People who talk to an AI assistant at a desk or bedside want a small character to speak to, so that the phone can stay out of reach. A consumer brand wants a cube-shaped AI voice chat companion that it can sell online and have built under contract. It listens for a spoken name, sends speech over home Wi-Fi, speaks the answer and shows a face in colour. The owner must be able to wake it and set its volume by touch, without looking. It should look tidy from every side, travel in a pocket and need no stand.

It is built by a contract maker of small electronics with its own plastics shop. That shop won't run core pins finer than 0.8 mm. Leads are plugged in by hand, and a finger needs about 16 mm of room.

| Need | Target or limit |
|---|---|
| Volume | 50,000 a year |
| Size | 50 x 50 x 50 mm at most |
| Mass | 60 g at most |
| Lit picture | at least 25 mm square |
| Use off the cable | 3 hours |
| Supply | USB-C, 5 V, 4.5 W at peak; plug bodies up to 12.35 x 6.5 mm |
| Hard press on a control | 50 N without damage |
| Speech | understood both ways at 1 m in a quiet room |
| Room | indoors, up to 35 °C |
| Warmth | case at most 20 K above the room; battery at most 45 °C while charging |
| Battery | replaceable by the owner with a common screwdriver |
| Approvals | radio and product safety, Europe and North America |
| Factory price | US$15 at most, tooling apart |

## Design

### What fills a 50 mm cube

Three hours at an average of about 200 mA needs 3 x 0.2 = 0.6 Ah. A stock 600 mAh pouch cell is 25 x 30 x 8 mm, or 32.5 long with its protection board. A 1.54 inch panel of 240 x 240 pixels lights 27.7 mm square, and its module is 31.5 x 33.7 x 2. Add a boxed 1 W speaker of 20 x 15 x 6, a Wi-Fi module, a microphone and three buttons.

The panel and its corner screws set the face. Screws 34 mm apart pass 0.3 mm from the panel's plastic frame and 1.1 from its glass. That gives a face 43 mm square. The depth comes to 34.

The loads are small except one: a thumb can put 50 N on a button whose switch clicks at 2.2 N.

### Where each block goes

| Choice | Taken | Weighed | Why it loses |
|---|---|---|---|
| Housing | open tube, bezel and rear cover | deep cup with one front lid | the board closes the cup, so every lead must be plugged first and be long enough to let the board out |
| Cell | 8 mm thick, on the rear cover | 5 mm thick, same capacity | needs 750 x 8/5 = 1,200 mm² of face; the speaker leaves it about 32 mm of width, so with its protection board it is 1,200/32 + 2.5 = 40 mm long, over the 39.6 inside |
| Speaker | on the right wall | beside the cell, on the back | 39.6 - 25 leaves 14.6 mm for a 15 mm speaker; a 50 mm cube would take it, but gains the user nothing |
| Microphone | small board on the right wall | on the main board | needs a duct round a corner that seals out of sight |

From the front come the bezel face (1.8 mm), foam (1.0 squeezed), display (2.0), foam tape (0.7) and main board (1.2). The radio module and USB socket end at a depth of 10. The cell starts at 23.9, so about 14 mm lies between them for plugs, leads and a 2 mm foam pad.

### A 50 N thumb on a 2.2 N switch

A cap resting straight on its switch would pass on the whole press. Instead, a rubber pad lies between them and the main board's edge is the stop.

- The pad yields about 15 N/mm (estimate). The cap clicks after 0.2 + 2.2/15 = 0.35 mm.
- The switch bottoms after 0.3 mm and the cap lands after 0.65. The pad takes 0.35, so the switch gets 0.35 x 15, about 5 N.
- The other 45 N lands on two strips of board edge, 1.3 x 0.85 mm each: 45/2.2 is about 20 MPa, half of what ABS yields at.
- Two pins of the bezel hold the board. An outer button puts 50 x 25.9/34.8 = 37 N on the nearer one. Ribs tie the pins to the bezel's lip. If they give, the board's lower edge lands on the shell's floor, about 0.2 mm below.

The stop lies about 1.2 mm in front of the cap's centre line, so a hard press also tips the cap and crowds its load onto the board's rear corner, above that mean of 20 MPa. With that, bad tolerances and rubber that stiffens as it is squeezed, the switch may see 12 to 15 N. Its maker must say whether it bears that; the pressure on the corner and the bending of the pins have to be worked out before release.

A moulded rubber keypad would do the pads' work but needs its own tool. Three die-cut pads save that tool.

### Keeping the speaker out of the microphone

Both parts are pressed square onto the right wall between guide ribs. Wedges on the rear cover then slide along their backs and squeeze their gaskets from 1.5 to 1.0 mm, so closing the cube also seals both.

Three 2.3 mm holes give 3 x 4.15 = 12.5 mm² for sound, 11% of the 13 x 9 diaphragm. The microphone's hole is 0.8 mm, the shop's finest. The port in its board lies 1.2 mm further back, so a needle meets the board. Woven meshes keep out dust.

### Power, heat and the radio

The inlet's peak is 0.9 A x 5 V = 4.5 W. A linear charger gives the cell 270 mA. A long talk while charging leaves about 1.5 W in the closed case. Its surface is about 0.0095 m², and 1.5/(0.0095 x 11) gives a rise of 14 K. The cell lies on the cool rear wall behind its pad and should rise by about 10 K. A thermistor pauses charging if it gets too warm.

The radio is a bought ESP32-S3 module with a coaxial jack. Its film antenna sticks under the top wall, clear of display, cell and speaker.

### Pieces and how they are made

| Piece | Material | Process | What that asks |
|---|---|---|---|
| Shell | ABS | injection moulding, two cores and four slides | inside drafted both ways |
| Bezel, rear cover | ABS | injection moulding, straight pull | no undercuts |
| Button caps (3) | ABS | injection moulding, many at a time | parted on the flange |
| Button pads (3) | EPDM rubber | die cutting | flat, one thickness |
| Gaskets, display tape, cell pad | foam | die cutting | flat, one thickness |
| Speaker and microphone meshes | polyester fabric | die cutting | adhesive rim |
| Rating label | PET film | die cutting | flat |
| Main and microphone boards | FR4 | etched, placed, reflowed | parts on one side only |

Bought parts are the display, cell, the cell's stretch-release strip, speaker, radio module, antenna, switches, connectors, the boards' chips (not drawn) and six 2 x 10 thread-forming screws. The screws reach 5 mm into plain 1.65 mm pilots, which saves metal inserts.

### Leads that a finger can reach

The display's tail bends round the board's lower edge at about 2 mm radius. Cell, speaker and microphone have three, two and five ways in keyed plugs, so none can be swapped. Their sockets on the main board stand in the open middle of the shell, where a 16 mm finger comes straight down on each. The cell's wires are about 55 mm long, so the cover can lie beside the cube while it is plugged in.

### Building it and opening it again

1. Lay the bezel on its face; add gasket, display, tape and main board, then lock the tail in its socket.
2. Press speaker, microphone board and antenna onto the walls of the open shell.
3. Lay the shell on its top, in a nest with room for the caps to stand out, and drop in the caps with their pads.
4. Slide in the front group and drive four screws.
5. From behind, plug in antenna, microphone, speaker and, last, the cell.
6. Slide on the rear cover, which fits only one way round, drive two screws, test and label.

For a new cell, the owner removes two screws, lifts the cover at its slot, pulls one plug, draws out the strip under the cell by its tab and lifts the cell away. A pouch that is bent or pried up can short inside and catch fire, and plain tape would ask for just that. So a stretch-release strip, 6 mm wide, holds the cell, though it costs a little more. Its bare tab reaches 12 mm past the pouch, through a 6.6 mm gap in the rim of the cell's bay. It points to where the cover's lip is left out for the speaker, so it can be pulled flat along the cover.

The strip grips only 6 x 22 = 132 mm² of the pouch. Whether it pulls out cleanly past the rim, and whether it holds the 11 g cell when the cube is dropped, has to be tested. A pulled strip is spent, so a spare cell comes with a new strip and pad on it.

### Check against the brief

| Target | Verdict |
|---|---|
| 50,000 a year | not shown: about 200 a working day; moulded housing, die-cut soft parts and panelled boards suit that, but the time for assembly by hand has to be worked out |
| 50 mm | met: 43 x 34 x 44.8, or 45.1 high with a cap floated up |
| 60 g | to be weighed: plastic 17, cell 11, board 7, display 4, speaker 3.5, rest 4, about 47 g |
| 25 mm picture | met: 27.7 mm, less the tips of its corners, in a 28.4 mm window |
| 3 hours | to be tested: 600/200 = 3 h, with no reserve for an ageing cell; to gain one, the draw must fall or the cell grow |
| USB-C, 4.5 W | plug room met: 13 x 7.8 mm recess; peak power to be tested, with no margin; if it goes over, the charging current must come down |
| 50 N press | to be tested, above all tilt, pad stiffness and pins |
| Wake and volume by touch | to be tried without looking: three like caps, 1.8 mm proud and 8.5 apart, differ only in place |
| Pocket, no stand | stands on its flat underside; whether a pocket presses the caps is to be tested |
| Speech at 1 m | to be tested; speaker and microphone openings are only 25 mm apart, so echo matters |
| Case at most 20 K warmer | to be tested: about 14 K on average, more at the warmest spot |
| Indoors, up to 35 °C | to be tested; the cell is the limit |
| Battery at most 45 °C | to be tested: about 45 °C in a 35 °C room, with no margin; charging may pause |
| Battery replaceable | to be tested: two cross-head screws, one plug and one pull strip, but the pouch must come off without bending |
| Approvals | to be tested on the whole product |
| US$15 | not costed; parts, moulding and assembly have to be priced before release; served by stock modules, boards with parts on one side and screws without inserts |

I accept some weak spots. The caps have 0.3 mm of float, so that tolerances up to that don't hold a switch down, and they can tick when the cube is shaken. The separate microphone board costs a lead and two sockets. The shell's four slides make its mould the dearest. The case isn't sealed against water.

design.py (build123d, millimetres) builds the pieces and their assembly, and ends with product, the parts list, where each made piece names the folder of its shop programs. Its other words: bodies: what moves as one, the first standing still; joins: how the copies of a body hold; joints: a tree, each at 0 in the pose drawn; after: joints that move first; holds_by: the pair that keeps a setting, or hand, or load; flexible: thin and springy; stops: copies that meet at the end of a range; cables: drawn only; order: each copy with the way it comes from, and how far; show: about six seconds of the product at work; yearly: how many are made in a year; spec: the ratings, loads, sizes and flows of such a product. Part 1 of 2:

FILE: design.py
"""Cube voice chat companion. Sizes count from the middle of the front face: x to the right, y to the rear, z up."""
import math

from build123d import *


# ---- Outside
SIDE, DEPTH, CORNER, EDGE = 43, 34, 4, 0.7
HALF = SIDE / 2
SEAM, BACK_SEAM, SEAM_BREAK = 4, 32, 0.15
LINE_X, LINE_Y, LINE_W, LINE_DEEP = HALF - CORNER, 17.5, 0.3, 0.15  # fine lines round the top panel
WINDOW, WINDOW_R, WINDOW_UP, WINDOW_EDGE = 28.4, 1.8, 1.1, 0.3
SCREW_PITCH, SEAT_D, SEAT_DEEP, SEAT_BREAK = 34, 4.4, 0.4, 0.15
CAP_W, CAP_L, CAP_R, CAP_EDGE, CAP_PROUD = 4.4, 3.5, 0.6, 0.35, 1.8
CAP_PITCH, CAP_Y = 8.5, 7.5
SOUND_D, SOUND_PITCH, SOUND_Y, SOUND_Z, SOUND_BREAK = 2.3, 4, DEPTH / 2, -12.5, 0.2
PINHOLE_Y, PINHOLE_Z = 21, 12
PINHOLE_D = 0.8  # a finer core pin wouldn't last

# ---- Walls and fits
DRAFT, SKIN_DRAFT, LEAD_IN = 0.5, 1, 0.3  # degrees, degrees, mm
SLOPE = math.tan(math.radians(DRAFT))
FACE, FRONT_WALL, REAR_WALL, RIB, TALL_RIB, LONG_RIB = 1.8, 1.5, 1.7, 1.0, 1.2, 1.4
FRONT_IN, REAR_IN = HALF - FRONT_WALL, HALF - REAR_WALL
IN_WALL = HALF - 1  # ribs and bosses run this far, into the wall
LIP, LIP_PLAY, ROOT_R = 1.0, 0.1, 0.3
MID_Y = 10.3  # the shell is an open tube; its inside is drafted both ways from here

# ---- Screws and bosses
# The screws reach 5 mm into the bosses, 2.5 diameters, and end 0.5 short of the pilots' ends.
SCREW_D, SCREW_L, SCREW_LEAD, HEAD_D, HEAD_SUNK = 2, 10, 0.8, 3.8, 0.15
CROSS_L, CROSS_W, CROSS_DEEP = 2.8, 0.65, 1.3
SCREW_TURNS = {(-1, 1): 25, (1, 1): 0, (-1, -1): 5, (1, -1): -20}
CLEAR_D, PILOT_D, PILOT_DEEP, BOSS_D, BOSS_Y, BOSS_END = 2.3, 1.65, 5.6, 4.5, 5.1, 11.8
BOSS_IN = (SCREW_PITCH - BOSS_D) / 2
NECK_R = CLEAR_D / 2 - BOSS_Y * SLOPE  # where a countersink meets its drafted hole
NECK_DEEP = SEAT_DEEP + HEAD_D / 2 - NECK_R
CORE_R, CORE_W, CORE_DEEP = 1.9, 1.1, 4.4
# Two more screws hold the rear cover on the shell's rim, beside the top of the cell and below it: (x, z, width of the tie to the wall)
REAR_SCREWS = ((10, 16, TALL_RIB), (-10, -17.3, 3.2))
REAR_BOSS_Y, REAR_CORE_D = DEPTH - BOSS_Y, 2.2

# ---- Display: 1.54 inch module of 240 x 240 pixels. Its glass lies in the plastic frame of its backlight, which
# stands between it and the screws (1.1 from glass to thread). The bezel's pocket alone locates it.
PANEL_W, PANEL_H, PANEL_T, PANEL_R, PANEL_Y, PANEL_PLAY = 31.5, 33.7, 2, 0.3, 2.8, 0.15
FRAME_WALL, GLASS_T = 0.7, 1.2
PANEL_LEAD, PANEL_LEAD_L, POST_GAP = 0.4, 0.8, 1.1  # lead-in of the pocket; gap in each post at the frame's corner
LEDGE_H, LEDGE_DEEP = 2.1, 0.6  # where the tail is bonded
TAIL_W, TAIL_T, TAIL_BEND_Z, TAIL_GAP = 6.5, 0.15, -17.2, 9
TAIL_IN, TAIL_END_T = 3, 0.3  # stiffened end, as a 0.5 pitch FPC connector takes it
PANEL_STOP_X, STOP_RIB = 10, 1.1
GASKET_T, GASKET_OPEN = 1.5, 28.2  # squeezed by a third; it keeps panel and board on the rests
TAPE_SIDE, TAPE_T, TAPE_X = 27, 0.8, 1

# ---- Buttons: each cap rests on its switch through a rubber pad (70 Shore A, about 15 N/mm on the plunger). The switch
# clicks after 0.2 (the cap after 0.35) and bottoms at TRAVEL; at STROKE the flange lands on the board's edge on both sides
# of it. The pad takes up the rest, so however hard the press, the switch gets 5 N, or 12 N at the worst 0.2 of tolerance.
CAP_PLAY, CAP_FLOAT, TRAVEL, STROKE = 0.15, 0.3, 0.3, 0.65
FLANGE_W, FLANGE_L, FLANGE_T, FLANGE_RELIEF = CAP_PITCH - TALL_RIB - 2 * CAP_PLAY, 4.5, 1.2, 0.6
KEY_PAD, KEY_PAD_T, KEY_PAD_SUNK, KEY_PAD_PLAY, KEY_NOTCH_W = (3, 2.4), 1.5, 0.8, 0.15, 4.4
CAP_SEAT_Z = FRONT_IN - 0.05
KEY_PAD_Z = CAP_SEAT_Z - FLANGE_T + KEY_PAD_SUNK - KEY_PAD_T
SWITCH_W, SWITCH_L, SWITCH_H, SWITCH_REACH, SWITCH_INSET = 3.5, 2.9, 1.35, 2.1, 1.65
PLUNGER_W, PLUNGER_L, PLUNGER_H = 1.7, 1.3, 0.9
SWITCH_PEG, SWITCH_PEG_PITCH = 0.7, 1.8
SWITCH_Z = KEY_PAD_Z - SWITCH_REACH
BUTTONS = {"left": -CAP_PITCH, "middle": 0, "right": CAP_PITCH}

# ---- Main board and what is soldered to its rear side, as (x, z)
BOARD_Y, BOARD_T, BOARD_HALF, BOARD_R = 5.5, 1.2, 19.8, 0.6
BOARD_TOP = CAP_SEAT_Z - FLANGE_T - STROKE
PARTS_Y = BOARD_Y + BOARD_T
NOTCH_IN, TAIL_NOTCH_Z = BOSS_IN - 0.25, -18
# Two pins of the bezel locate the board, one in a hole and one in a slot, and bear the push of buttons and plug
PINS_AT, PIN_HOLE, PIN_SLOT, PIN_PLAY, PIN_L = ((-17.4, 11), (17.4, -8)), 2.3, 2.6, 0.15, 2.4
REST_IN, TOP_REST_IN, FLOOR_REST_X = 17.9, 17.1, 12.8  # the rests reach in under the board to the first two; those on the floor stand at the third, left and right
KEY_Z, SPEAKER_STOPS, STOP_IN = 3.5, (-4, -12), 16.4  # two rests on the right reach further in, as the speaker's stops
SIDE_RESTS = ((-1, 6.8), (-1, -6.8), (1, KEY_Z), *((1, z) for z in SPEAKER_STOPS))  # (side, z)
MODULE_AT, MODULE_W, MODULE_L, MODULE_PCB, MODULE_H = (6.4, 4.2), 18, 19.2, 0.8, 3.2
COAX_OFFSET, COAX_D, COAX_H = (6, 7.14), 2, 1.25  # U.FL jack on the module
USB_AT, USB_W, USB_H, USB_L = (-17.5, 0), 8.94, 3.26, 7.35  # USB Type-C receptacle
USB_MOUTH, USB_TONGUE, USB_DEEP = (8.34, 2.56), (6.69, 0.7, 4.45), 6.2  # to the USB Type-C standard
USB_LEGS, USB_LEG_PITCH, USB_SLOT = ((1.075, 1.4), (-3.105, 1.7)), 8.64, 0.6  # (place, slot length)
USB_PEG, USB_PEG_AT, USB_PEG_PITCH = 0.65, -2.605, 5.78
PORT_W, PORT_H, PORT_R = 9.4, 3.6, 1.2  # opening for the USB Type-C plug
PLUG_BODY_W, PLUG_BODY_H, PLUG_RECESS = 13, 7, 0.3  # room for a USB Type-C plug's body of 12.35 x 6.5
PORT_Y = PARTS_Y + USB_H / 2
FPC_AT, FPC_W, FPC_L, FPC_H, FPC_MOUTH, FPC_SLOT_H = (0, -12.5), 9.1, 5.6, 2, 4.4, 0.55
# The sockets of the leads stand in the open middle of the shell, where a finger of 16 comes straight down on each
CELL_SOCKET_AT, MIC_SOCKET_AT, SPEAKER_SOCKET_AT, SOCKET_TURN = (-9.5, 10.4), (-6.5, 2.3), (-6.5, -5.3), -90
CELL_HEADER = dict(ways=3, pitch=1.25, long=5.5, wide=3.7, high=4.7, mated=5.7, tabs=9)  # Molex PicoBlade
SPEAKER_HEADER = dict(ways=2, pitch=1.0, long=4, wide=2.9, high=4.25, mated=6.3, tabs=4.6)  # JST SH
MIC_HEADER = dict(SPEAKER_HEADER, ways=5, long=7, tabs=7.6)  # JST SH
HEADER_WALL, HEADER_FLOOR, KEY_W, PLUG_GRIP = 0.5, 1.5, 0.6, 0.04
SH_OFFSET = 0.45  # a JST SH header's body lies this far off the middle of its pads

# ---- Sound paths: speaker and microphone are pressed square onto the right wall, between guides, and their gaskets stick
# there. The rear cover's wedges then slide along their backs and squeeze the gaskets by a third, with about 5 N.
SEAL_T, SEAL_SQUEEZED, SEAL_WEB, MESH_T = 1.5, 1, 1.5, 0.1
SPEAKER_L, SPEAKER_H, SPEAKER_T, SPEAKER_Z, CONE_L, CONE_H = 20, 15, 6, -8, 13, 9
POCKET_PLAY, END_PLAY = 0.2, 0.3  # at each side of speaker and microphone board, and behind them
# The microphone, a MEMS chip ICS-43434, listens through a port in a small board of its own. The port lies a little
# behind the pinhole, so that a needle meets the board and not the diaphragm.
MIC_L, MIC_H, MIC_T, MIC_PORT, MIC_OFFSET, MIC_SEAL_D, MIC_SEAL_BORE = 16.5, 9, 1, 0.5, 1.2, 6, 3
MIC_Y, MIC_SEAL_Y = BOSS_END + POCKET_PLAY + MIC_L / 2, PINHOLE_Y + MIC_OFFSET / 2
MIC_PORT_AT, MIC_LEAD_AT = PINHOLE_Y + MIC_OFFSET - MIC_Y, -3.8  # port and socket, along that board from its middle
SPEAKER_Y, SPEAKER_LOW = MID_Y + SPEAKER_L / 2, SPEAKER_Z - SPEAKER_H / 2 - POCKET_PLAY
SPEAKER_BACK, MIC_BACK = SEAL_SQUEEZED + MESH_T + SPEAKER_T, SEAL_SQUEEZED + MESH_T + MIC_T  # from the wall
SPEAKER_GUIDE_X, MIC_GUIDE_X, GUIDE_END, GUIDE_LEAD = 15.8, 16.8, 21, 0.3
WEDGE_W, MIC_WEDGE_W, WEDGE_TIP_Y, RAMP, RAMP_L = 5.2, 4, 14.5, 1.5, 3.5
MIC_WEDGES = [PINHOLE_Z + side * ((MIC_H - LONG_RIB) / 2 - LIP_PLAY) for side in (-1, 1)]  # on the board's bare margins

# ---- Rear cover: three tongues centre it before cell and lip arrive. The shell's key rib stands where a fourth would be,
# so that a tongue lands on it if the cover is turned any other way.
REAR_LIP, REAR_LEAD, TONGUE_LEAD = 1.2, 0.5, 0.2
REAR_LIP_OUT = REAR_IN - LIP_PLAY
REAR_LIP_IN = REAR_LIP_OUT - REAR_LIP
TONGUE_W, TONGUE_L, KEY_X, KEY_END = 6, 10, 17.3, 31.5
PRY_W, PRY_DEEP = 6, 0.6
GATE_X, SHUT_DRAFT = -10, 5  # the shell's gate lies on its lower front rim, in the bezel's pry slot

# ---- Cell: pouch 802530 with its protection board on top, 32.5 in all, in a bay of 33.5 on the rear cover. There it lies
# on a cool wall, 14 behind the board's parts and shielded by its pad, and is free to swell.
CELL_W, CELL_L, CELL_T, CELL_HEAD, CELL_HEAD_T, CELL_PLAY, BAY_L = 25, 30, 8, 2.5, 6, 0.25, 33.5
FILM_T, PAD_T, BAY_RIM_X = 0.1, 2, -4
# A stretch-release strip holds the cell. Its bare tab runs to the right through a gap in the bay's rim, to where the lip is
# broken, so that it can be pulled flat along the cover.
STRIP_L, STRIP_W, STRIP_T, STRIP_X, STRIP_PLAY = 36.5, 6, 0.15, 0.5, 0.3
BAY_RIGHT, BAY_LOW = CELL_W + 2 * CELL_PLAY - REAR_LIP_IN, REAR_LIP_IN - BAY_L
CELL_AT = (BAY_RIGHT - CELL_PLAY - CELL_W / 2, BAY_LOW + (BAY_L - CELL_HEAD) / 2)  # the middle of the pouch
CELL_Y = BACK_SEAM - STRIP_T - CELL_T

# ---- Antenna, label
ANTENNA_W, ANTENNA_L, ANTENNA_T, ANTENNA_Y, FEED_X, FEED_L = 13, 8, 0.15, 15.5, -5.5, 2.5
LABEL_W, LABEL_L, LABEL_RECESS, LABEL_PLAY = 26, 15, 0.15, 0.3
CORNERS = [(sx, sz) for sz in (1, -1) for sx in (-1, 1)]
REAR = (0, 1, 0)


def across(y):
    """The plane parallel to the screen at depth y; its sketches are drawn in (x, z)."""
    return Plane.XZ.offset(-y)


def patch(y, x0, x1, z0, z1, r=0):
    """A rectangle from x0 to x1 and z0 to z1 at depth y."""
    with BuildSketch(across(y)) as s:
        with Locations(((x0 + x1) / 2, (z0 + z1) / 2)):
            RectangleRounded(abs(x1 - x0), abs(z1 - z0), r) if r else Rectangle(abs(x1 - x0), abs(z1 - z0))
    return s.sketch


def outline(y, half):
    """The cube's rounded square, drawn in or out to this half width, at depth y."""
    return patch(y, -half, half, -half, half, CORNER - HALF + half)


def drafted(sketch, to_y, angle=DRAFT):
    """A sketch parallel to the screen, drawn out to depth to_y; it narrows on the way by the draft angle."""
    start = sketch.face().center()
    neutral = Plane(start, z_dir=(0, to_y - start.Y, 0))
    with BuildPart() as prism:
        extrude(sketch, abs(to_y - start.Y), dir=neutral.z_dir)
        draft(prism.faces() - prism.faces().filter_by(Axis.Y), neutral, angle)
    return prism.part


def flat_edges(part, y):
    """The edges of the flat faces at depth y."""
    return part.faces().filter_by(Axis.Y).filter_by(lambda f: abs(f.center().Y - y) < 0.001).edges()


def rear_wall(y):
    """Where the drafted inside of the shell lies at depth y, behind MID_Y."""
    return REAR_IN - (BACK_SEAM - y) * SLOPE


def front_room():
    """The room of board and buttons, with its lead-in and the recess in which the caps' flanges float."""
    reach = 1.5 * CAP_PITCH
    with BuildPart() as room:
        add(drafted(patch(SEAM, -reach, reach, 0, FRONT_IN + CAP_FLOAT), MID_Y))
        add(drafted(outline(SEAM, FRONT_IN), MID_Y))
        add(drafted(outline(SEAM, FRONT_IN + LEAD_IN), SEAM + 2 * LEAD_IN, 45))
    return room.part


def rear_room():
    """The room of cell and speaker, with its lead-in."""
    with BuildPart() as room:
        add(drafted(outline(BACK_SEAM, REAR_IN), MID_Y))
        add(drafted(outline(BACK_SEAM, REAR_IN + REAR_LEAD), BACK_SEAM - 2 * REAR_LEAD, 45))
    return room.part


def turned(x, y, z, way, *profile):
    """A round feature along the depth. It starts at y and runs to the rear (way 1) or front (-1); profile: (radius, distance from y)."""
    with BuildPart() as feature:
        with BuildSketch(Plane((x, y, z))):
            Polygon((0, 0), *[(r, way * along) for r, along in profile], (0, way * profile[-1][1]), align=None)
        revolve(axis=Axis((x, y, z), REAR))
    return feature.part


def pilot(x, y, z, way):
    """The drafted hole in which a screw forms its thread."""
    return turned(x, y, z, way, (PILOT_D / 2 + LEAD_IN, 0), (PILOT_D / 2, LEAD_IN), (PILOT_D / 2 - (PILOT_DEEP - LEAD_IN) * SLOPE, PILOT_DEEP))


def front_pins():
    """What the shell's front core forms behind MID_Y: the front screws' pilots and the hollows of the rear bosses."""
    deep = REAR_BOSS_Y - PILOT_DEEP - MID_Y
    return ([pilot(sx * SCREW_PITCH / 2, BOSS_Y, sz * SCREW_PITCH / 2, 1) for sx, sz in CORNERS]
            + [turned(x, MID_Y, z, 1, (REAR_CORE_D / 2, 0), (REAR_CORE_D / 2 - deep * SLOPE, deep)) for x, z, _ in REAR_SCREWS])


def screw_seat(x, y, z, way):
    """A sunk, countersunk seat, and the clearance hole through the post behind it."""
    return turned(x, y, z, way, (SEAT_D / 2 + SEAT_BREAK, 0), (SEAT_D / 2, SEAT_BREAK), (SEAT_D / 2, SEAT_DEEP), (HEAD_D / 2, SEAT_DEEP),
                  (NECK_R, NECK_DEEP), (CLEAR_D / 2, BOSS_Y))


def front_boss(sx, sz):
    """A corner's boss, with a lead-in for the board's notch; the lower right one is cut back for the speaker."""
    far, inner = HALF + BOSS_D, SPEAKER_LOW if (sx, sz) == (1, -1) else sz * BOSS_IN
    with BuildPart() as boss:
        add(drafted(patch(BOSS_Y, sx * BOSS_IN, sx * far, sz * BOSS_IN, sz * far, BOSS_D / 2), MID_Y, -DRAFT))
        chamfer(flat_edges(boss, BOSS_Y), LEAD_IN)
        add(drafted(patch(MID_Y, sx * BOSS_IN, sx * far, inner, sz * far, BOSS_D / 2), BOSS_END))
        extrude(outline(SEAM, IN_WALL), BACK_SEAM - SEAM, dir=REAR, mode=Mode.INTERSECT)
    return boss.part


def tied_boss(y, x, z, tie, reach):
    """The section of a rear boss or post, with its tie to the top or bottom."""
    with BuildSketch(across(y)) as s:
        with Locations((x, z)):
            Circle(BOSS_D / 2)
            Rectangle(tie, reach - abs(z), align=(Align.CENTER, Align.MIN if z > 0 else Align.MAX))
    return s.sketch


def guide(x, z, side):
    """A rib on the right wall, above (side 1) or below (-1) the speaker or microphone, with a lead-in on its free edge."""
    with BuildSketch(across(MID_Y)) as s:
        Polygon((IN_WALL, z), (x + 2 * GUIDE_LEAD, z), (x, z + side * GUIDE_LEAD), (x, z + side * LONG_RIB), (IN_WALL, z + side * LONG_RIB), align=None)
    return drafted(s.sketch, GUIDE_END)


def blade(x0, x1, z, wide, tip_y, ramp, ramp_l):
    """A blade that stands on the rear cover from x0 to x1; its face at x1 ends in a ramp."""
    edge = x1 - (BACK_SEAM - tip_y - ramp_l) * SLOPE
    with BuildPart() as rib:
        add(drafted(patch(BACK_SEAM, x0, x1, z - wide / 2, z + wide / 2), tip_y))
        with BuildSketch(Plane.XY.offset(z)):
            Polygon((edge - ramp, tip_y), (edge + ramp, tip_y), (edge + ramp, tip_y + 2 * ramp_l), align=None)
        extrude(amount=wide, both=True, mode=Mode.SUBTRACT)
    return rib.part


def corner_core(sx, sz):
    """A bowed slot between a screw boss and the corner, against sink marks."""
    with BuildSketch(across(BOSS_Y)) as s:
        with BuildLine():
            bow = CenterArc((sx * (HALF - CORNER), sz * (HALF - CORNER)), CORE_R, math.degrees(math.atan2(sz, sx)) - 45, 90)
        SlotArc(bow, CORE_W)
    return s.sketch


def bezel_slot():
    """The slot in the bezel's underside by which it is lifted; it also leaves room for the vestige of the shell's gate."""
    return drafted(patch(SEAM, GATE_X - PRY_W / 2, GATE_X + PRY_W / 2, -HALF - RIB, LIP_PLAY - FRONT_IN), SEAM - PRY_DEEP, SHUT_DRAFT)


def make_bezel():
    lip_out = FRONT_IN - LIP_PLAY
    lip_in = lip_out - LIP
    pocket_x, pocket_z = PANEL_W / 2 + PANEL_PLAY, PANEL_H / 2 + PANEL_PLAY
    with BuildSketch(across(BOSS_Y)) as hollow:
        Rectangle(2 * lip_in, 2 * BOSS_IN)
        Rectangle(2 * BOSS_IN, 2 * lip_in)
        Rectangle(2 * pocket_x, 2 * pocket_z)
    with BuildPart() as bezel:
        add(drafted(outline(SEAM, HALF), 0, SKIN_DRAFT))
        fillet(bezel.faces().sort_by(Axis.Y)[0].edges(), EDGE)
        # Lip
        extrude(outline(SEAM, lip_out), BOSS_Y - SEAM, dir=REAR)
        chamfer(bezel.faces().sort_by(Axis.Y)[-1].edges(), LEAD_IN)
        # Hollow, less the four posts that seat on the bosses and locate the panel
        add(drafted(hollow.sketch, FACE), mode=Mode.SUBTRACT)
        for sx, sz in CORNERS:
            x = sx * PANEL_STOP_X
            add(drafted(patch(FACE, x - STOP_RIB / 2, x + STOP_RIB / 2, sz * pocket_z, sz * (lip_in + LEAD_IN)), BOSS_Y - LEAD_IN))
        # Ribs that back the board opposite the shell's rests, against the push of the plugs
        for s, z in SIDE_RESTS + tuple((math.copysign(1, x), z) for x, z in PINS_AT):
            add(drafted(patch(FACE, s * REST_IN, s * (lip_out - 1.5 * LEAD_IN), z - TALL_RIB / 2, z + TALL_RIB / 2), BOARD_Y))
        fillet(flat_edges(bezel, FACE), ROOT_R)
        # Lead-in for the panel, on posts and ribs
        mouth = patch(BOSS_Y, -pocket_x - PANEL_LEAD, pocket_x + PANEL_LEAD, -pocket_z - PANEL_LEAD, pocket_z + PANEL_LEAD)
        add(drafted(mouth, BOSS_Y - 2 * PANEL_LEAD_L, math.degrees(math.atan2(PANEL_LEAD, PANEL_LEAD_L))), mode=Mode.SUBTRACT)
        # Pins for the board, with a lead-in; they enter it before it meets the display's tape
        r, foot, high = (PIN_HOLE - PIN_PLAY) / 2, BOARD_Y - FACE, BOARD_Y + PIN_L - FACE
        for x, z in PINS_AT:
            add(turned(x, FACE, z, 1, (r + foot * SLOPE, 0), (r - (PIN_L - 2 * LEAD_IN) * SLOPE, high - 2 * LEAD_IN), (r - 1.5 * LEAD_IN, high)))
        # Gap for the display's tail, and the tongue that closes the USB notch
        extrude(patch(SEAM, -TAIL_GAP / 2, TAIL_GAP / 2, -HALF, -pocket_z), BOARD_Y - SEAM, dir=REAR, mode=Mode.SUBTRACT)
        extrude(patch(SEAM, PLUG_RECESS - HALF, -lip_out, -PORT_W / 2 + LIP_PLAY, PORT_W / 2 - LIP_PLAY), PORT_Y - PORT_H / 2 - SEAM, dir=REAR)
        # Pry slot
        add(bezel_slot(), mode=Mode.SUBTRACT)
        # Window
        with BuildSketch(across(0)):
            with Locations((0, WINDOW_UP)):
                RectangleRounded(WINDOW, WINDOW, WINDOW_R)
        extrude(amount=-FACE, mode=Mode.SUBTRACT)
        fillet(bezel.faces().sort_by(Axis.Y)[0].inner_wires()[0].edges(), WINDOW_EDGE)
        # Sunk screw seats. Each post wraps its screw but for a gap narrower than the thread, so the screw can't lean on the panel's frame
        for sx, sz in CORNERS:
            x, z = sx * SCREW_PITCH / 2, sz * SCREW_PITCH / 2
            add(screw_seat(x, 0, z, 1), mode=Mode.SUBTRACT)
            add(drafted(patch(BOSS_Y, sx * BOSS_IN, x, z - sz * POST_GAP, z - sz * LIP_PLAY), FACE + ROOT_R), mode=Mode.SUBTRACT)
    return bezel.part


def make_shell():
    with BuildPart() as shell:
        extrude(outline(SEAM, HALF), BACK_SEAM - SEAM, dir=REAR)
        chamfer(flat_edges(shell, SEAM) + flat_edges(shell, BACK_SEAM), SEAM_BREAK)
        add([front_room(), rear_room()], mode=Mode.SUBTRACT)
        # Front bosses, joined to the corners
        add([front_boss(*corner) for corner in CORNERS])
        # Rear bosses
        for x, z, tie in REAR_SCREWS:
            add(drafted(tied_boss(REAR_BOSS_Y, x, z, tie, IN_WALL), MID_Y, -DRAFT))
            add(pilot(x, REAR_BOSS_Y, z, -1), mode=Mode.SUBTRACT)
        # Guides for speaker and microphone, the microphone's stop, and the key rib for the rear cover
        for x, z, high in ((SPEAKER_GUIDE_X, SPEAKER_Z, SPEAKER_H), (MIC_GUIDE_X, PINHOLE_Z, MIC_H)):
            add([guide(x, z + side * (high / 2 + POCKET_PLAY), side) for side in (-1, 1)])
        for x, z, rib, end in ((MIC_GUIDE_X, PINHOLE_Z, TALL_RIB, MIC_Y - MIC_L / 2), (KEY_X, KEY_Z, LONG_RIB, KEY_END)):
            add(drafted(patch(MID_Y, x, IN_WALL, z - rib / 2, z + rib / 2), end))
        # Rests for the board. Those under the top guide the ends of the caps' flanges, and a wall their rear edges
        rests = [(s * (STOP_IN if s > 0 and z in SPEAKER_STOPS else REST_IN), s * IN_WALL, z - TALL_RIB / 2, z + TALL_RIB / 2)
                 for s, z in SIDE_RESTS]
        rests += [(n * CAP_PITCH - TALL_RIB / 2, n * CAP_PITCH + TALL_RIB / 2, TOP_REST_IN, IN_WALL) for n in (-1.5, -0.5, 0.5, 1.5)]
        rests += [(s * FLOOR_REST_X - TALL_RIB / 2, s * FLOOR_REST_X + TALL_RIB / 2, -IN_WALL, -REST_IN) for s in (-1, 1)]
        for rest in rests:
            add(drafted(patch(PARTS_Y, *rest), MID_Y, -DRAFT))
        extrude(patch(CAP_Y + FLANGE_L / 2 + CAP_PLAY, -1.5 * CAP_PITCH, 1.5 * CAP_PITCH, BOARD_TOP, IN_WALL), TALL_RIB, dir=REAR)
        # Pilots with their lead-in, and hollows in the rear bosses; the corners behind the front ones are cored out
        add(front_pins(), mode=Mode.SUBTRACT)
        for sx, sz in CORNERS:
            add(drafted(corner_core(sx, sz), BOSS_Y + CORE_DEEP), mode=Mode.SUBTRACT)
        # Top: button openings and the panel's lines
        with BuildSketch(Plane.XY.offset(HALF)):
            with Locations(*[(x, CAP_Y) for x in BUTTONS.values()]):
                RectangleRounded(CAP_W + 2 * CAP_PLAY, CAP_L + 2 * CAP_PLAY, CAP_R + CAP_PLAY)
        extrude(amount=-2 * FRONT_WALL, mode=Mode.SUBTRACT)
        with BuildSketch(Plane.XY.offset(HALF)):
            with Locations(*[(s * (LINE_X - LINE_W), DEPTH / 2) for s in (-1, 1)]):
                Rectangle(LINE_W, DEPTH)
            with Locations((0, LINE_Y)):
                Rectangle(2 * (LINE_X - LINE_W), LINE_W)
        extrude(amount=-LINE_DEEP, mode=Mode.SUBTRACT)
        # Right wall: sound holes with broken edges, and microphone pinhole
        with Locations(Plane.YZ.offset(HALF)):
            with Locations((SOUND_Y, SOUND_Z)):
                with GridLocations(SOUND_PITCH, 0, 3, 1):
                    CounterSinkHole(SOUND_D / 2, SOUND_D / 2 + SOUND_BREAK, 2 * REAR_WALL, 90)
            with Locations((PINHOLE_Y, PINHOLE_Z)):
                Hole(PINHOLE_D / 2, 2 * REAR_WALL)
        # Left wall: notch for the USB Type-C socket, with its lead-in, in a recess that lets the plug go home
        for wide, high, deep in ((PORT_W, PORT_H, 2 * FRONT_WALL), (PLUG_BODY_W, PLUG_BODY_H, PLUG_RECESS)):
            with BuildSketch(Plane.YZ.offset(-HALF)):
                with Locations((PORT_Y + high / 2, USB_AT[1])):
                    RectangleRounded(PORT_Y + high / 2, wide, PORT_R, align=(Align.MAX, Align.CENTER))
            extrude(amount=deep, mode=Mode.SUBTRACT)
        with BuildSketch(Plane.YZ.offset(-HALF)):
            with Locations((SEAM, USB_AT[1])):
                Polygon((0, -PORT_W / 2 - LEAD_IN), (PORT_W / 2 + LEAD_IN, 0), (0, PORT_W / 2 + LEAD_IN), align=None)
        extrude(amount=2 * FRONT_WALL, mode=Mode.SUBTRACT)
        # Underside: slot to lift the rear cover by, and recess for the label
        extrude(patch(BACK_SEAM, -PRY_W / 2, PRY_W / 2, -HALF, -REAR_IN + LIP), PRY_DEEP, mode=Mode.SUBTRACT)
        with BuildSketch(Plane.XY.offset(-HALF)):
            with Locations((0, (SEAM + BACK_SEAM) / 2)):
                RectangleRounded(LABEL_W + 2 * LABEL_PLAY, LABEL_L + 2 * LABEL_PLAY, 1 + LABEL_PLAY)
        extrude(amount=LABEL_RECESS, mode=Mode.SUBTRACT)
    return shell.part


def make_rear_cover():
    high = BACK_SEAM - REAR_BOSS_Y
    with BuildPart() as cover:
        add(drafted(outline(BACK_SEAM, HALF), DEPTH, SKIN_DRAFT))
        fillet(cover.faces().sort_by(Axis.Y)[-1].edges(), EDGE)
        # Lip, broken at the speaker and the key rib
        add(drafted(outline(BACK_SEAM, REAR_LIP_OUT), REAR_BOSS_Y))
        chamfer(cover.faces().sort_by(Axis.Y)[0].edges(), REAR_LEAD)
        add(drafted(outline(BACK_SEAM, REAR_LIP_IN), REAR_BOSS_Y, -DRAFT), mode=Mode.SUBTRACT)
        # Guide tongues at the top, left and bottom
        tongue = blade(REAR_LIP_IN, REAR_LIP_OUT, KEY_Z, TONGUE_W, BACK_SEAM - TONGUE_L, TONGUE_LEAD, 2 * TONGUE_LEAD)
        add([tongue.rotate(Axis.Y, turn) for turn in (90, 180, 270)])
        # Wedges that press speaker and microphone onto the wall
        for back, wide, heights in ((SPEAKER_BACK, WEDGE_W, SPEAKER_STOPS), (MIC_BACK, MIC_WEDGE_W, MIC_WEDGES)):
            add([blade(REAR_IN - back - wide, REAR_IN - back, z, LONG_RIB, WEDGE_TIP_Y, RAMP, RAMP_L) for z in heights])
        fillet([e for e in flat_edges(cover, BACK_SEAM) if max(abs(e.center().X), abs(e.center().Z)) < REAR_LIP_IN + LIP_PLAY], ROOT_R)
        extrude(patch(BACK_SEAM, SPEAKER_GUIDE_X, HALF, SPEAKER_LOW - END_PLAY, KEY_Z + TALL_RIB), high, mode=Mode.SUBTRACT)
        # Feet behind the speaker's end
        for z in SPEAKER_STOPS:
            extrude(patch(BACK_SEAM, REAR_IN - SPEAKER_BACK - RIB, KEY_X, z - RIB / 2, z + RIB / 2), BACK_SEAM - MID_Y - SPEAKER_L - END_PLAY)
        # Feet behind the microphone board's end, which tie its wedges to the lip
        for z in MIC_WEDGES:
            extrude(patch(BACK_SEAM, REAR_IN - MIC_BACK - RIB, REAR_LIP_IN + REAR_LEAD, z - RIB / 2, z + RIB / 2), high)
        # Right and lower rim of the cell's bay; the lip and the lower post are the rest of it. The right one has a gap for the strip's tab
        gap = STRIP_W / 2 + STRIP_PLAY
        for low, top in ((BAY_LOW - RIB, CELL_AT[1] - gap), (CELL_AT[1] + gap, CELL_AT[1] + CELL_L / 3)):
            extrude(patch(BACK_SEAM, BAY_RIGHT, BAY_RIGHT + RIB, low, top), high)
        extrude(patch(BACK_SEAM, BAY_RIM_X, BAY_RIGHT + RIB, BAY_LOW - RIB, BAY_LOW), high)
        # Posts that seat on the rear bosses
        for x, z, _ in REAR_SCREWS:
            extrude(tied_boss(BACK_SEAM, x, z, BOSS_D / 2, REAR_LIP_IN + REAR_LEAD), high)
        # Sunk screw seats
        add([screw_seat(x, DEPTH, z, -1) for x, z, _ in REAR_SCREWS], mode=Mode.SUBTRACT)
    return cover.part


def make_button_cap():
    with BuildPart() as cap:
        with BuildSketch():
            RectangleRounded(CAP_W, CAP_L, CAP_R)
        extrude(amount=HALF + CAP_PROUD - CAP_SEAT_Z, taper=SKIN_DRAFT)
        fillet(cap.faces().sort_by(Axis.Z)[-1].edges(), CAP_EDGE)
        with BuildSketch():  # flange
            RectangleRounded(FLANGE_W, FLANGE_L, CAP_R)
        extrude(amount=-FLANGE_T)
        with BuildSketch(Plane.YZ):  # its long edges are relieved, so that a cap that rocks clicks before it lands
            for s in (-1, 1):
                with Locations((s * FLANGE_L / 2, -FLANGE_T)):
                    Polygon((0, 0), (0, LEAD_IN), (-s * FLANGE_RELIEF, 0), align=None)
        extrude(amount=FLANGE_W, both=True, mode=Mode.SUBTRACT)
        with BuildSketch(Plane.XY.offset(-FLANGE_T)):  # pocket for the pad
            RectangleRounded(*(size + 2 * KEY_PAD_PLAY for size in KEY_PAD), CAP_R)
        extrude(amount=KEY_PAD_SUNK, mode=Mode.SUBTRACT)
    return cap.part


def make_screw():
    rim = SEAT_DEEP - HEAD_SUNK
    with BuildPart() as screw:
        with BuildSketch(Plane.XZ):
            Polygon((0, 0), (HEAD_D / 2 - 0.15, 0), (HEAD_D / 2, -0.1), (HEAD_D / 2, -rim), (SCREW_D / 2, -rim - (HEAD_D - SCREW_D) / 2),
                    (SCREW_D / 2, 0.3 - SCREW_L), (SCREW_D / 2 - 0.3, -SCREW_L), (0, -SCREW_L), align=None)
        revolve(axis=Axis.Z)
        for plane in (Plane.XZ, Plane.YZ):  # cross recess, Phillips 1
            with BuildSketch(plane):
                Polygon((-CROSS_L / 2, 0), (-CROSS_W / 2, -CROSS_DEEP), (CROSS_W / 2, -CROSS_DEEP), (CROSS_L / 2, 0), align=None)
            extrude(amount=CROSS_W / 2, both=True, mode=Mode.SUBTRACT)
        with BuildSketch():
            Rectangle(2 * CROSS_W, 2 * CROSS_W, rotation=45)
        extrude(amount=-CROSS_DEEP, taper=18, mode=Mode.SUBTRACT)
    return screw.part


def glass_outline():
    return patch(0, FRAME_WALL - PANEL_W / 2, PANEL_W / 2 - FRAME_WALL, FRAME_WALL - PANEL_H / 2, PANEL_H / 2 - FRAME_WALL)


def make_display():
    with BuildPart() as glass:
        extrude(glass_outline(), GLASS_T, dir=REAR)
        extrude(patch(0, -PANEL_W, PANEL_W, -PANEL_H, LEDGE_H - PANEL_H / 2), LEDGE_DEEP, dir=REAR, mode=Mode.SUBTRACT)
    return glass.part


def make_display_frame():  # the module's backlight, with its rim round the glass
    with BuildPart() as frame:
        extrude(patch(0, -PANEL_W / 2, PANEL_W / 2, -PANEL_H / 2, PANEL_H / 2, PANEL_R), PANEL_T, dir=REAR)
        extrude(glass_outline(), GLASS_T, dir=REAR, mode=Mode.SUBTRACT)
        extrude(patch(0, -TAIL_GAP / 2, TAIL_GAP / 2, -PANEL_H, 0), LEDGE_DEEP, dir=REAR, mode=Mode.SUBTRACT)
    return frame.part


def make_display_tail():
    y0, y1 = PANEL_Y + LEDGE_DEEP - TAIL_T, PARTS_Y + FPC_SLOT_H + TAIL_T
    with BuildPart() as tail:
        with BuildSketch(Plane.YZ):
            with Locations(((y0 + y1) / 2, TAIL_BEND_Z)):
                Circle((y1 - y0) / 2)
                Circle((y1 - y0) / 2 - TAIL_T, mode=Mode.SUBTRACT)
                Rectangle(y1, y1, align=(Align.CENTER, Align.MIN), mode=Mode.SUBTRACT)
            for y, end in ((y0, LEDGE_H - PANEL_H / 2 - 0.3), (y1 - TAIL_T, FPC_AT[1] - FPC_MOUTH + TAIL_IN)):
                with Locations((y, TAIL_BEND_Z)):
                    Rectangle(TAIL_T, end - TAIL_BEND_Z, align=Align.MIN)
            with Locations((y1 - TAIL_T, FPC_AT[1] - FPC_MOUTH)):
                Rectangle(TAIL_END_T, TAIL_IN, align=Align.MIN)
        extrude(amount=TAIL_W / 2, both=True)
    return tail.part


def die_cut(size, r, thickness, opening=None, opening_r=0):
    """A flat piece with round corners, or a disc, and maybe an opening in its middle."""
    with BuildPart() as flat:
        with BuildSketch():
            for sides, corner, mode in ((size, r, Mode.ADD), (opening, opening_r, Mode.SUBTRACT)):
                if sides:
                    Circle(corner, mode=mode) if 2 * corner == sides[0] else RectangleRounded(*sides, corner, mode=mode)
        extrude(amount=thickness)
    return flat.part


# The flat soft pieces, drawn at their free thickness
FLATS = {
    "display_gasket": dict(size=(PANEL_W, PANEL_W), r=0.5, thickness=GASKET_T, opening=(GASKET_OPEN, GASKET_OPEN), opening_r=WINDOW_R),
    "display_tape": dict(size=(TAPE_SIDE, TAPE_SIDE), r=1, thickness=TAPE_T),
    "button_pad": dict(size=KEY_PAD, r=0.5, thickness=KEY_PAD_T),
    "speaker_gasket": dict(size=(SPEAKER_L, SPEAKER_H), r=1, thickness=SEAL_T,
                           opening=(SPEAKER_L - 2 * SEAL_WEB, SPEAKER_H - 2 * SEAL_WEB), opening_r=0.5),
    "speaker_mesh": dict(size=(SPEAKER_L, SPEAKER_H), r=1, thickness=MESH_T),
    "microphone_gasket": dict(size=(MIC_SEAL_D, MIC_SEAL_D), r=MIC_SEAL_D / 2, thickness=SEAL_T,
                              opening=(MIC_SEAL_BORE, MIC_SEAL_BORE), opening_r=MIC_SEAL_BORE / 2),
    "microphone_mesh": dict(size=(MIC_SEAL_D, MIC_SEAL_D), r=MIC_SEAL_D / 2, thickness=MESH_T),
    "cell_strip": dict(size=(STRIP_L, STRIP_W), r=1, thickness=STRIP_T),
    "cell_pad": dict(size=(CELL_W - 2, CELL_L - 2), r=1, thickness=PAD_T),
    "rating_label": dict(size=(LABEL_W, LABEL_L), r=1, thickness=FILM_T),
}


def make_display_gasket():
    return die_cut(**FLATS["display_gasket"])


def make_display_tape():
    return die_cut(**FLATS["display_tape"])


def make_speaker_gasket():
    return die_cut(**FLATS["speaker_gasket"])


def make_speaker_mesh():
    return die_cut(**FLATS["speaker_mesh"])


def make_microphone_gasket():
    return die_cut(**FLATS["microphone_gasket"])


def make_microphone_mesh():
    return die_cut(**FLATS["microphone_mesh"])


def make_button_pad():
    return die_cut(**FLATS["button_pad"])


def make_cell_strip():
    return die_cut(**FLATS["cell_strip"])


def make_cell_pad():
    return die_cut(**FLATS["cell_pad"])


def make_rating_label():
    return die_cut(**FLATS["rating_label"])


def make_main_board():  # seen from the rear, so its own x is the product's -x
    with BuildPart() as board:
        with BuildSketch() as shape:
            Rectangle(2 * BOARD_HALF, 2 * NOTCH_IN)
            with Locations((0, -BOARD_HALF)):
                Rectangle(2 * NOTCH_IN, BOARD_HALF + BOARD_TOP, align=(Align.CENTER, Align.MIN))
            with Locations((0, TAIL_NOTCH_Z)):
                Rectangle(TAIL_GAP, TAIL_GAP, align=(Align.CENTER, Align.MAX), mode=Mode.SUBTRACT)
            fillet(shape.vertices(), BOARD_R)
            with Locations(*[(-x, SWITCH_Z + SWITCH_INSET) for x in BUTTONS.values()]):  # room for the buttons' pads
                RectangleRounded(KEY_NOTCH_W, KEY_NOTCH_W, BOARD_R, align=(Align.CENTER, Align.MIN), mode=Mode.SUBTRACT)
            with Locations(*[(-x, SWITCH_Z) for x in BUTTONS.values()]):
                with GridLocations(0, SWITCH_PEG_PITCH, 1, 2):
                    Circle(SWITCH_PEG / 2, mode=Mode.SUBTRACT)
            for along, length in USB_LEGS:
                with Locations((along - USB_AT[0], USB_AT[1])):
                    with GridLocations(0, USB_LEG_PITCH, 1, 2):
                        SlotOverall(length, USB_SLOT, mode=Mode.SUBTRACT)
            with Locations((USB_PEG_AT - USB_AT[0], USB_AT[1])):
                with GridLocations(0, USB_PEG_PITCH, 1, 2):
                    Circle(USB_PEG / 2, mode=Mode.SUBTRACT)
            hole, slot = ((-x, z) for x, z in PINS_AT)
            with Locations(hole):
                Circle(PIN_HOLE / 2, mode=Mode.SUBTRACT)
            with Locations(slot):
                SlotOverall(PIN_SLOT, PIN_HOLE, mode=Mode.SUBTRACT)
        extrude(amount=BOARD_T)
    return board.part


def make_switch_body():
    with BuildPart() as body:
        with BuildSketch():
            Rectangle(SWITCH_W, SWITCH_L)
        extrude(amount=SWITCH_H)
        with Locations((0, SWITCH_REACH - TRAVEL - PLUNGER_L, SWITCH_H / 2)):
            Box(PLUNGER_W + 0.1, SWITCH_L, PLUNGER_H + 0.1, align=(Align.CENTER, Align.MIN, Align.CENTER), mode=Mode.SUBTRACT)
        with BuildSketch():  # legs
            with GridLocations(SWITCH_W + 0.4, SWITCH_L / 2, 2, 2):
                Rectangle(0.8, 0.6)
        extrude(amount=0.15)
        with BuildSketch():  # locating pegs
            with GridLocations(0, SWITCH_PEG_PITCH, 1, 2):
                Circle(SWITCH_PEG / 2 - 0.05)
        extrude(amount=-0.5)
    return body.part


def make_switch_plunger():
    with BuildPart() as plunger:
        with Locations((0, SWITCH_REACH - PLUNGER_L / 2, SWITCH_H / 2)):
            Box(PLUNGER_W, PLUNGER_L, PLUNGER_H)
    return plunger.part


def make_radio_module():
    with BuildPart() as module:
        with BuildSketch():
            Rectangle(MODULE_W, MODULE_L)
        extrude(amount=MODULE_PCB)
        with BuildSketch(Plane.XY.offset(MODULE_PCB)):  # shield, cut back round the U.FL jack
            RectangleRounded(MODULE_W - 2.3, MODULE_L - 1.7, 0.4)
            with Locations((COAX_OFFSET[0] - 2.3, COAX_OFFSET[1] - 2.3)):
                Rectangle(MODULE_W, MODULE_L, align=Align.MIN, mode=Mode.SUBTRACT)
        extrude(amount=MODULE_H - MODULE_PCB)
        with BuildSketch(Plane.XY.offset(MODULE_PCB)):
            with Locations(COAX_OFFSET):
                Circle(COAX_D / 2)
        extrude(amount=COAX_H)
    return module.part


def make_usb_socket():  # mouth toward its own +x
    mouth = Plane.YZ.offset(USB_L / 2).shift_origin((USB_L / 2, 0, USB_H / 2))
    with BuildPart() as socket:
        with BuildSketch(mouth):
            RectangleRounded(USB_W, USB_H, USB_H / 2 - 0.1)
        extrude(amount=-USB_L)
        with BuildSketch(mouth):
            SlotOverall(*USB_MOUTH)
        extrude(amount=-USB_DEEP, mode=Mode.SUBTRACT)
        with BuildSketch(mouth.offset(-USB_DEEP)):
            Rectangle(*USB_TONGUE[:2])
        extrude(amount=USB_TONGUE[2])
        with BuildSketch(Plane.XY.offset(USB_H / 2)):  # legs of the shell
            for along, length in USB_LEGS:
                with Locations((along, 0)):
                    with GridLocations(0, USB_LEG_PITCH, 1, 2):
                        Rectangle(length - USB_SLOT, 0.28)
        extrude(amount=-USB_H / 2 - 0.95)
        with BuildSketch(Plane.XY.offset(0.3)):  # locating pegs
            with Locations((USB_PEG_AT, 0)):
                with GridLocations(0, USB_PEG_PITCH, 1, 2):
                    Circle(USB_PEG / 2 - 0.05)
        extrude(amount=-1)
    return socket.part


def make_display_socket():
    with BuildPart() as socket:
        with BuildSketch():
            with Locations((0, -FPC_MOUTH)):
                Rectangle(FPC_W, FPC_L, align=(Align.CENTER, Align.MIN))
        extrude(amount=FPC_H)
        with Locations((0, -FPC_MOUTH, FPC_SLOT_H)):
            Box(TAIL_W, TAIL_IN, TAIL_END_T, align=(Align.CENTER, Align.MIN, Align.MIN), mode=Mode.SUBTRACT)
        with BuildSketch():  # twelve leads at 0.5 pitch
            with Locations((0, FPC_L - FPC_MOUTH + 0.4)):
                with GridLocations(0.5, 0, 12, 1):
                    Rectangle(0.2, 1)
        extrude(amount=0.2)
    return socket.part


def make_microphone_board():  # its bare underside faces the wall
    with BuildPart() as board:
        with BuildSketch():
            RectangleRounded(MIC_L, MIC_H, BOARD_R)
            with Locations((MIC_PORT_AT, 0)):
                Circle(MIC_PORT / 2, mode=Mode.SUBTRACT)
        extrude(amount=MIC_T)
    return board.part


def plug_section(long, wide, z):
    """A wire plug's section, with the key that fits its socket one way round."""
    with BuildSketch(Plane.XY.offset(z)) as s:
        Rectangle(long - 2 * HEADER_WALL, wide - 2 * HEADER_WALL)
        Rectangle(KEY_W, wide / 2, align=(Align.CENTER, Align.MIN))
    return s.sketch


def header(ways, pitch, long, wide, high, mated, tabs):
    with BuildPart() as socket:
        Box(long, wide, high, align=(Align.CENTER, Align.CENTER, Align.MIN))
        extrude(plug_section(long, wide, HEADER_FLOOR), high, mode=Mode.SUBTRACT)
        with BuildSketch():  # solder tabs and leads
            Rectangle(tabs, wide / 2)
            with Locations((0, -wide / 2)):
                with GridLocations(pitch, 0, ways, 1):
                    Rectangle(0.3, 1.2)
        extrude(amount=0.2)
    return socket.part


def plug(ways, pitch, long, wide, high, mated, tabs):
    with BuildPart() as housing:
        extrude(plug_section(long + PLUG_GRIP, wide + PLUG_GRIP, HEADER_FLOOR), mated - HEADER_FLOOR)
        with Locations((0, 0, mated)):  # rim to pull it by
            Box(long, wide + PLUG_GRIP - 2 * HEADER_WALL, 0.6, align=(Align.CENTER, Align.CENTER, Align.MAX))
    return housing.part


def make_cell_socket():
    return header(**CELL_HEADER)


def make_cell_plug():
    return plug(**CELL_HEADER)


def make_speaker_socket():
    return header(**SPEAKER_HEADER)


def make_speaker_plug():
    return plug(**SPEAKER_HEADER)


def make_microphone_socket():
    return header(**MIC_HEADER)


def make_microphone_plug():
    return plug(**MIC_HEADER)


def make_antenna_plug():  # U.FL plug
    with BuildPart() as cap:
        with BuildSketch(Plane.XY.offset(0.35)):
            Circle(COAX_D / 2 + 0.35)
        extrude(amount=1.9)
        with Locations((0, 0, 1.7)):
            Box(1.2, 2.4, 1.1, align=(Align.CENTER, Align.MIN, Align.CENTER))
        with BuildSketch():
            Circle((COAX_D - PLUG_GRIP) / 2)
        extrude(amount=COAX_H, mode=Mode.SUBTRACT)
    return cap.part


def make_antenna():
    with BuildPart() as film:
        with BuildSketch():
            RectangleRounded(ANTENNA_W, ANTENNA_L, 0.5)
        extrude(amount=-ANTENNA_T)
        with Locations((FEED_X, -ANTENNA_L / 2, -ANTENNA_T)):  # solder joint of the lead
            Box(1.6, FEED_L, 1.1, align=(Align.CENTER, Align.MIN, Align.MAX))
    return film.part


def make_speaker():  # the diaphragm faces its own +z
    with BuildPart() as box:
        with BuildSketch():
            RectangleRounded(SPEAKER_L, SPEAKER_H, 1)
        extrude(amount=SPEAKER_T)
        with BuildSketch(Plane.XY.offset(SPEAKER_T)):
            RectangleRounded(CONE_L, CONE_H, 1.5)
        extrude(amount=-0.6, mode=Mode.SUBTRACT)
    return box.part


def make_cell():
    with BuildPart() as cell:
        with BuildSketch():
            with Locations((0, CELL_T / 2)):
                RectangleRounded(CELL_W, CELL_T, 1.5)
        extrude(amount=CELL_L / 2, both=True)
        with BuildSketch(Plane.XY.offset(CELL_L / 2)):  # protection board under its tape
            with Locations((0, CELL_T / 2)):
                RectangleRounded(CELL_W - 1, CELL_HEAD_T, 1)
        extrude(amount=CELL_HEAD)
    return cell.part


def at(x, y, z):
    """A point of the cube as it stands on the floor."""
    return [x, y, z + HALF]


def flat_at(x, y, z):
    """Lays a flat piece parallel to the screen, its own z to the rear and its y up."""
    return Location(Plane(at(x, y, z), x_dir=(-1, 0, 0), z_dir=REAR))


def on_board(place, lift=0, turn=0):
    return flat_at(place[0], PARTS_Y + lift, place[1]) * Rot(Z=turn)


def on_wall(y, z, off):
    """Lays a piece parallel to the drafted right wall and this far off it, its own z toward the wall."""
    return Location(Plane(at(rear_wall(y), y, z), x_dir=REAR, z_dir=(1, 0, 0))) * Rot(Y=-DRAFT) * Pos(Z=-off)


def screw_place(x, y, z, out, turn=0):
    return Location(Plane(at(x, y - out * HEAD_SUNK, z), x_dir=(1, 0, 0), z_dir=(0, out, 0))) * Rot(Z=turn)

CUBE = Pos(0, 0, HALF)
COAX_AT = (MODULE_AT[0] - COAX_OFFSET[0], MODULE_AT[1] + COAX_OFFSET[1])
MIC_BOARD = on_wall(MIC_Y, PINHOLE_Z, MIC_BACK - MIC_T) * Rot(X=180)
MIC_SOCKETS = (on_board(MIC_SOCKET_AT, turn=SOCKET_TURN), MIC_BOARD * Pos(MIC_LEAD_AT, SH_OFFSET, MIC_T))  # one at each end of the lead

if __name__ == "__main__":
    cap, pad, screw, switch, plunger = make_button_cap(), make_button_pad(), make_screw(), make_switch_body(), make_switch_plunger()
    mic_socket, mic_plug = make_microphone_socket(), make_microphone_plug()
    assembly = Compound(children=[
        CUBE * make_shell(),  # Shell-1
        CUBE * make_bezel(),  # Bezel-1
        CUBE * make_rear_cover(),  # Rear cover-1
        *[Pos(at(x, CAP_Y, CAP_SEAT_Z)) * cap for x in BUTTONS.values()],  # Button cap
        *[Pos(at(x, CAP_Y, KEY_PAD_Z)) * pad for x in BUTTONS.values()],  # Button pad
        *[screw_place(sx * SCREW_PITCH / 2, 0, sz * SCREW_PITCH / 2, -1, SCREW_TURNS[sx, sz]) * screw for sx, sz in CORNERS],  # Screw
        *[screw_place(x, DEPTH, z, 1) * screw for x, z, _ in REAR_SCREWS],  # Screw
        Pos(at(0, PANEL_Y, 0)) * make_display(),  # Display-1
        Pos(at(0, PANEL_Y, 0)) * make_display_frame(),  # Display frame-1
        CUBE * make_display_tail(),  # Display tail-1
        flat_at(0, FACE, WINDOW_UP) * make_display_gasket(),  # Display gasket-1
        flat_at(TAPE_X, BOARD_Y - TAPE_T, 0) * make_display_tape(),  # Display tape-1
        flat_at(0, BOARD_Y, 0) * make_main_board(),  # Main board-1
        *[on_board((x, SWITCH_Z)) * switch for x in BUTTONS.values()],  # Switch body
        *[on_board((x, SWITCH_Z)) * plunger for x in BUTTONS.values()],  # Switch plunger
        on_board(MODULE_AT) * make_radio_module(),  # Radio module-1
        on_board(USB_AT) * make_usb_socket(),  # USB socket-1
        on_board(FPC_AT) * make_display_socket(),  # Display socket-1
        on_board(CELL_SOCKET_AT) * make_cell_socket(),  # Cell socket-1
        on_board(SPEAKER_SOCKET_AT, turn=SOCKET_TURN) * make_speaker_socket(),  # Speaker socket-1
        *[place * mic_socket for place in MIC_SOCKETS],  # Microphone socket
        MIC_BOARD * make_microphone_board(),  # Microphone board-1
        on_wall(MIC_SEAL_Y, PINHOLE_Z, SEAL_SQUEEZED + MESH_T) * make_microphone_mesh(),  # Microphone mesh-1
        on_wall(MIC_SEAL_Y, PINHOLE_Z, SEAL_SQUEEZED) * make_microphone_gasket(),  # Microphone gasket-1
        *[place * mic_plug for place in MIC_SOCKETS],  # Microphone plug
        on_wall(SPEAKER_Y, SPEAKER_Z, SPEAKER_BACK) * make_speaker(),  # Speaker-1
        on_wall(SPEAKER_Y, SPEAKER_Z, SEAL_SQUEEZED + MESH_T) * make_speaker_mesh(),  # Speaker mesh-1
        on_wall(SPEAKER_Y, SPEAKER_Z, SEAL_SQUEEZED) * make_speaker_gasket(),  # Speaker gasket-1
        on_board(SPEAKER_SOCKET_AT, turn=SOCKET_TURN) * make_speaker_plug(),  # Speaker plug-1
        flat_at(STRIP_X, CELL_Y + CELL_T, CELL_AT[1]) * make_cell_strip(),  # Cell strip-1
        Pos(at(CELL_AT[0], CELL_Y, CELL_AT[1])) * make_cell(),  # Cell-1
        flat_at(CELL_AT[0], CELL_Y - PAD_T, CELL_AT[1]) * make_cell_pad(),  # Cell pad-1
        on_board(CELL_SOCKET_AT) * make_cell_plug(),  # Cell plug-1
        Pos(at(0, ANTENNA_Y, rear_wall(ANTENNA_Y))) * Rot(X=DRAFT) * make_antenna(),  # Antenna-1
        on_board(COAX_AT, MODULE_PCB) * make_antenna_plug(),  # Antenna plug-1
        Pos(0, (SEAM + BACK_SEAM) / 2, LABEL_RECESS - FILM_T) * make_rating_label(),  # Rating label-1
    ])

GREY = "#8f9ca2 plastic"
FRONT, DOWN, LEFT, RIGHT = (0, -1, 0), (0, 0, -1), (-1, 0, 0), (1, 0, 0)
DISPLAY = "1.54 inch IPS display, 240 x 240, ST7789, 3.3 V, LED backlight 0.15 W in a plastic frame, with 12-way tail"
SWITCH = "side-push tactile switch 3.5 x 2.9, 2.2 N, 12 V 50 mA, with its own return dome"
WIRE_D, BEND, LOOP_Z = 0.8, 3.5, -11  # the leads bend round 3.5 diameters
TURN = BEND * WIRE_D + 0.2  # the room that a wire takes to turn square


def lead(d, finish, *corners):
    """A lead that runs straight between these corners in the cube and rounds each with an arc."""
    points, r = [Vector(at(*corner)) for corner in corners], BEND * d
    ways = [(b - a).normalized() for a, b in zip(points, points[1:])]
    through = [(points[0], ways[0])]
    for point, a, b in zip(points[1:], ways, ways[1:]):
        half = math.radians(a.get_angle(b)) / 2
        reach, cut = r * math.tan(half), r / math.cos(half) - r
        through += [(point - a * reach, a), (point + (b - a).normalized() * cut, (a + b).normalized()), (point + b * reach, b)]
    return {"d": d, "finish": finish, "through": [["case", list(point), list(way)] for point, way in through + [(points[-1], ways[-1])]]}


def cell_lead(k, finish):
    """One of the cell's three wires, 55 long, so that the cover lies beside the shell for plugging. Shut, it hangs in a loop before the cell."""
    x, z, y = CELL_SOCKET_AT[0] - k * CELL_HEADER["pitch"], CELL_SOCKET_AT[1], PARTS_Y + CELL_HEADER["mated"]
    head, near, far = CELL_AT[1] + (CELL_L + CELL_HEAD) / 2, y + TURN, y + 3 * TURN - 0.2
    return lead(WIRE_D, finish, (x, CELL_Y + (CELL_T - CELL_HEAD_T) / 2, head), (x, far, head), (x, far, LOOP_Z), (x, near, LOOP_Z), (x, near, z), (x, y, z))


def speaker_lead(k, finish):
    """One of the speaker's two wires, from its top, over the cover's wedges and across the shell to its plug."""
    x, y, top = rear_wall(MID_Y) - SPEAKER_BACK + 2, PARTS_Y + SPEAKER_HEADER["mated"], SPEAKER_Z + SPEAKER_H / 2
    plug_x, z, run = SPEAKER_SOCKET_AT[0], SPEAKER_SOCKET_AT[1] + k * SPEAKER_HEADER["pitch"] / 2, y + TURN + (k + 1) * WIRE_D
    return lead(WIRE_D, finish, (x, run, top), (x, run, top + TURN), (x - 2 * TURN, run, top + TURN), (plug_x, run, z), (plug_x, y, z))


def microphone_lead(k, finish):
    """One of five wires, pin to pin, from the microphone board's plug across the shell to the main board's."""
    beside, y = k * MIC_HEADER["pitch"], PARTS_Y + MIC_HEADER["mated"]
    x, z, along, low = MIC_SOCKET_AT[0], MIC_SOCKET_AT[1] - beside, MIC_Y + MIC_LEAD_AT + beside, PINHOLE_Z - SH_OFFSET
    start = rear_wall(along) - MIC_BACK - MIC_HEADER["mated"]
    return lead(WIRE_D, finish, (start, along, low), (start - TURN, along, low), (x, y + 2 * TURN + beside, z), (x, y, z))


def antenna_lead():
    """The coaxial lead, from its plug up to the top wall and in a loop to the film."""
    x, y, z = COAX_AT[0], PARTS_Y + MODULE_PCB + 1.7, COAX_AT[1] + 2.4
    feed, turn, top = ANTENNA_Y - ANTENNA_L / 2 + FEED_L, ANTENNA_Y + ANTENNA_L / 2, rear_wall(ANTENNA_Y) - WIRE_D
    return lead(WIRE_D, "grey plastic", (x, y, z), (x, y, z + TURN), (x, turn, z + TURN), (FEED_X, turn, top), (FEED_X, feed, top))


def press(side, seconds):
    """A button goes down to its stop, with its switch, and comes back."""
    return [{"move": {f"{side} button": down * STROKE, f"{side} switch": down * TRAVEL}, "seconds": seconds} for down in (1, 0)]


product = {
    "name": "Cube AI voice chat companion",
    "yearly": 50000,
    "pieces": {
        "Shell": {"folder": "shell", "material": "ABS", "finish": GREY},
        "Bezel": {"folder": "bezel", "material": "ABS", "finish": GREY},
        "Rear cover": {"folder": "rear_cover", "material": "ABS", "finish": GREY},
        "Button cap": {"folder": "button_cap", "material": "ABS", "finish": GREY},
        "Main board": {"folder": "main_board", "material": "FR4", "finish": "green plastic"},
        "Microphone board": {"folder": "microphone_board", "material": "FR4", "finish": "green plastic"},
        "Button pad": {"folder": "button_pad", "material": "rubber EPDM", "finish": "black rubber"},
        "Display gasket": {"folder": "display_gasket", "material": "foam", "finish": "black rubber"},
        "Display tape": {"folder": "display_tape", "material": "foam", "finish": "white rubber"},
        "Speaker gasket": {"folder": "speaker_gasket", "material": "foam", "finish": "black rubber"},
        "Speaker mesh": {"folder": "speaker_mesh", "material": "fabric", "finish": "black fabric"},
        "Microphone gasket": {"folder": "microphone_gasket", "material": "foam", "finish": "black rubber"},
        "Microphone mesh": {"folder": "microphone_mesh", "material": "fabric", "finish": "black fabric"},
        "Cell pad": {"folder": "cell_pad", "material": "foam", "finish": "black rubber"},
        "Rating label": {"folder": "rating_label", "material": "PET", "finish": "white plastic"},
        "Screw": {"bought": "countersunk cross-recess thread-forming screw for plastics 2 x 10", "material": "steel", "finish": "nickel",
                  "threads": [{"male": True, "d": SCREW_D, "pitch": -SCREW_LEAD, "from": [0, 0, -1.2], "to": [0, 0, -SCREW_L]}]},
        "Display": {"bought": DISPLAY, "material": "glass", "finish": "#b0d5e3 plastic", "grams": 2.8},
        "Display frame": {"bought": DISPLAY, "material": "PC", "finish": "white plastic", "grams": 1.2},
        "Display tail": {"bought": DISPLAY, "material": "polyimide", "finish": "#c07a1e plastic", "grams": 0.1, "flexible": True},
        "Switch body": {"bought": SWITCH, "finish": "stainless steel", "grams": 0.04},
        "Switch plunger": {"bought": SWITCH, "finish": "black plastic", "grams": 0.01},
        "Radio module": {"bought": "ESP32-S3-WROOM-1U-N16R8 Wi-Fi module, 3.3 V", "finish": "nickel", "grams": 2.2},
        "USB socket": {"bought": "USB Type-C receptacle, 16 contacts, GCT USB4105, 5 V 3 A", "finish": "stainless steel", "grams": 0.7},
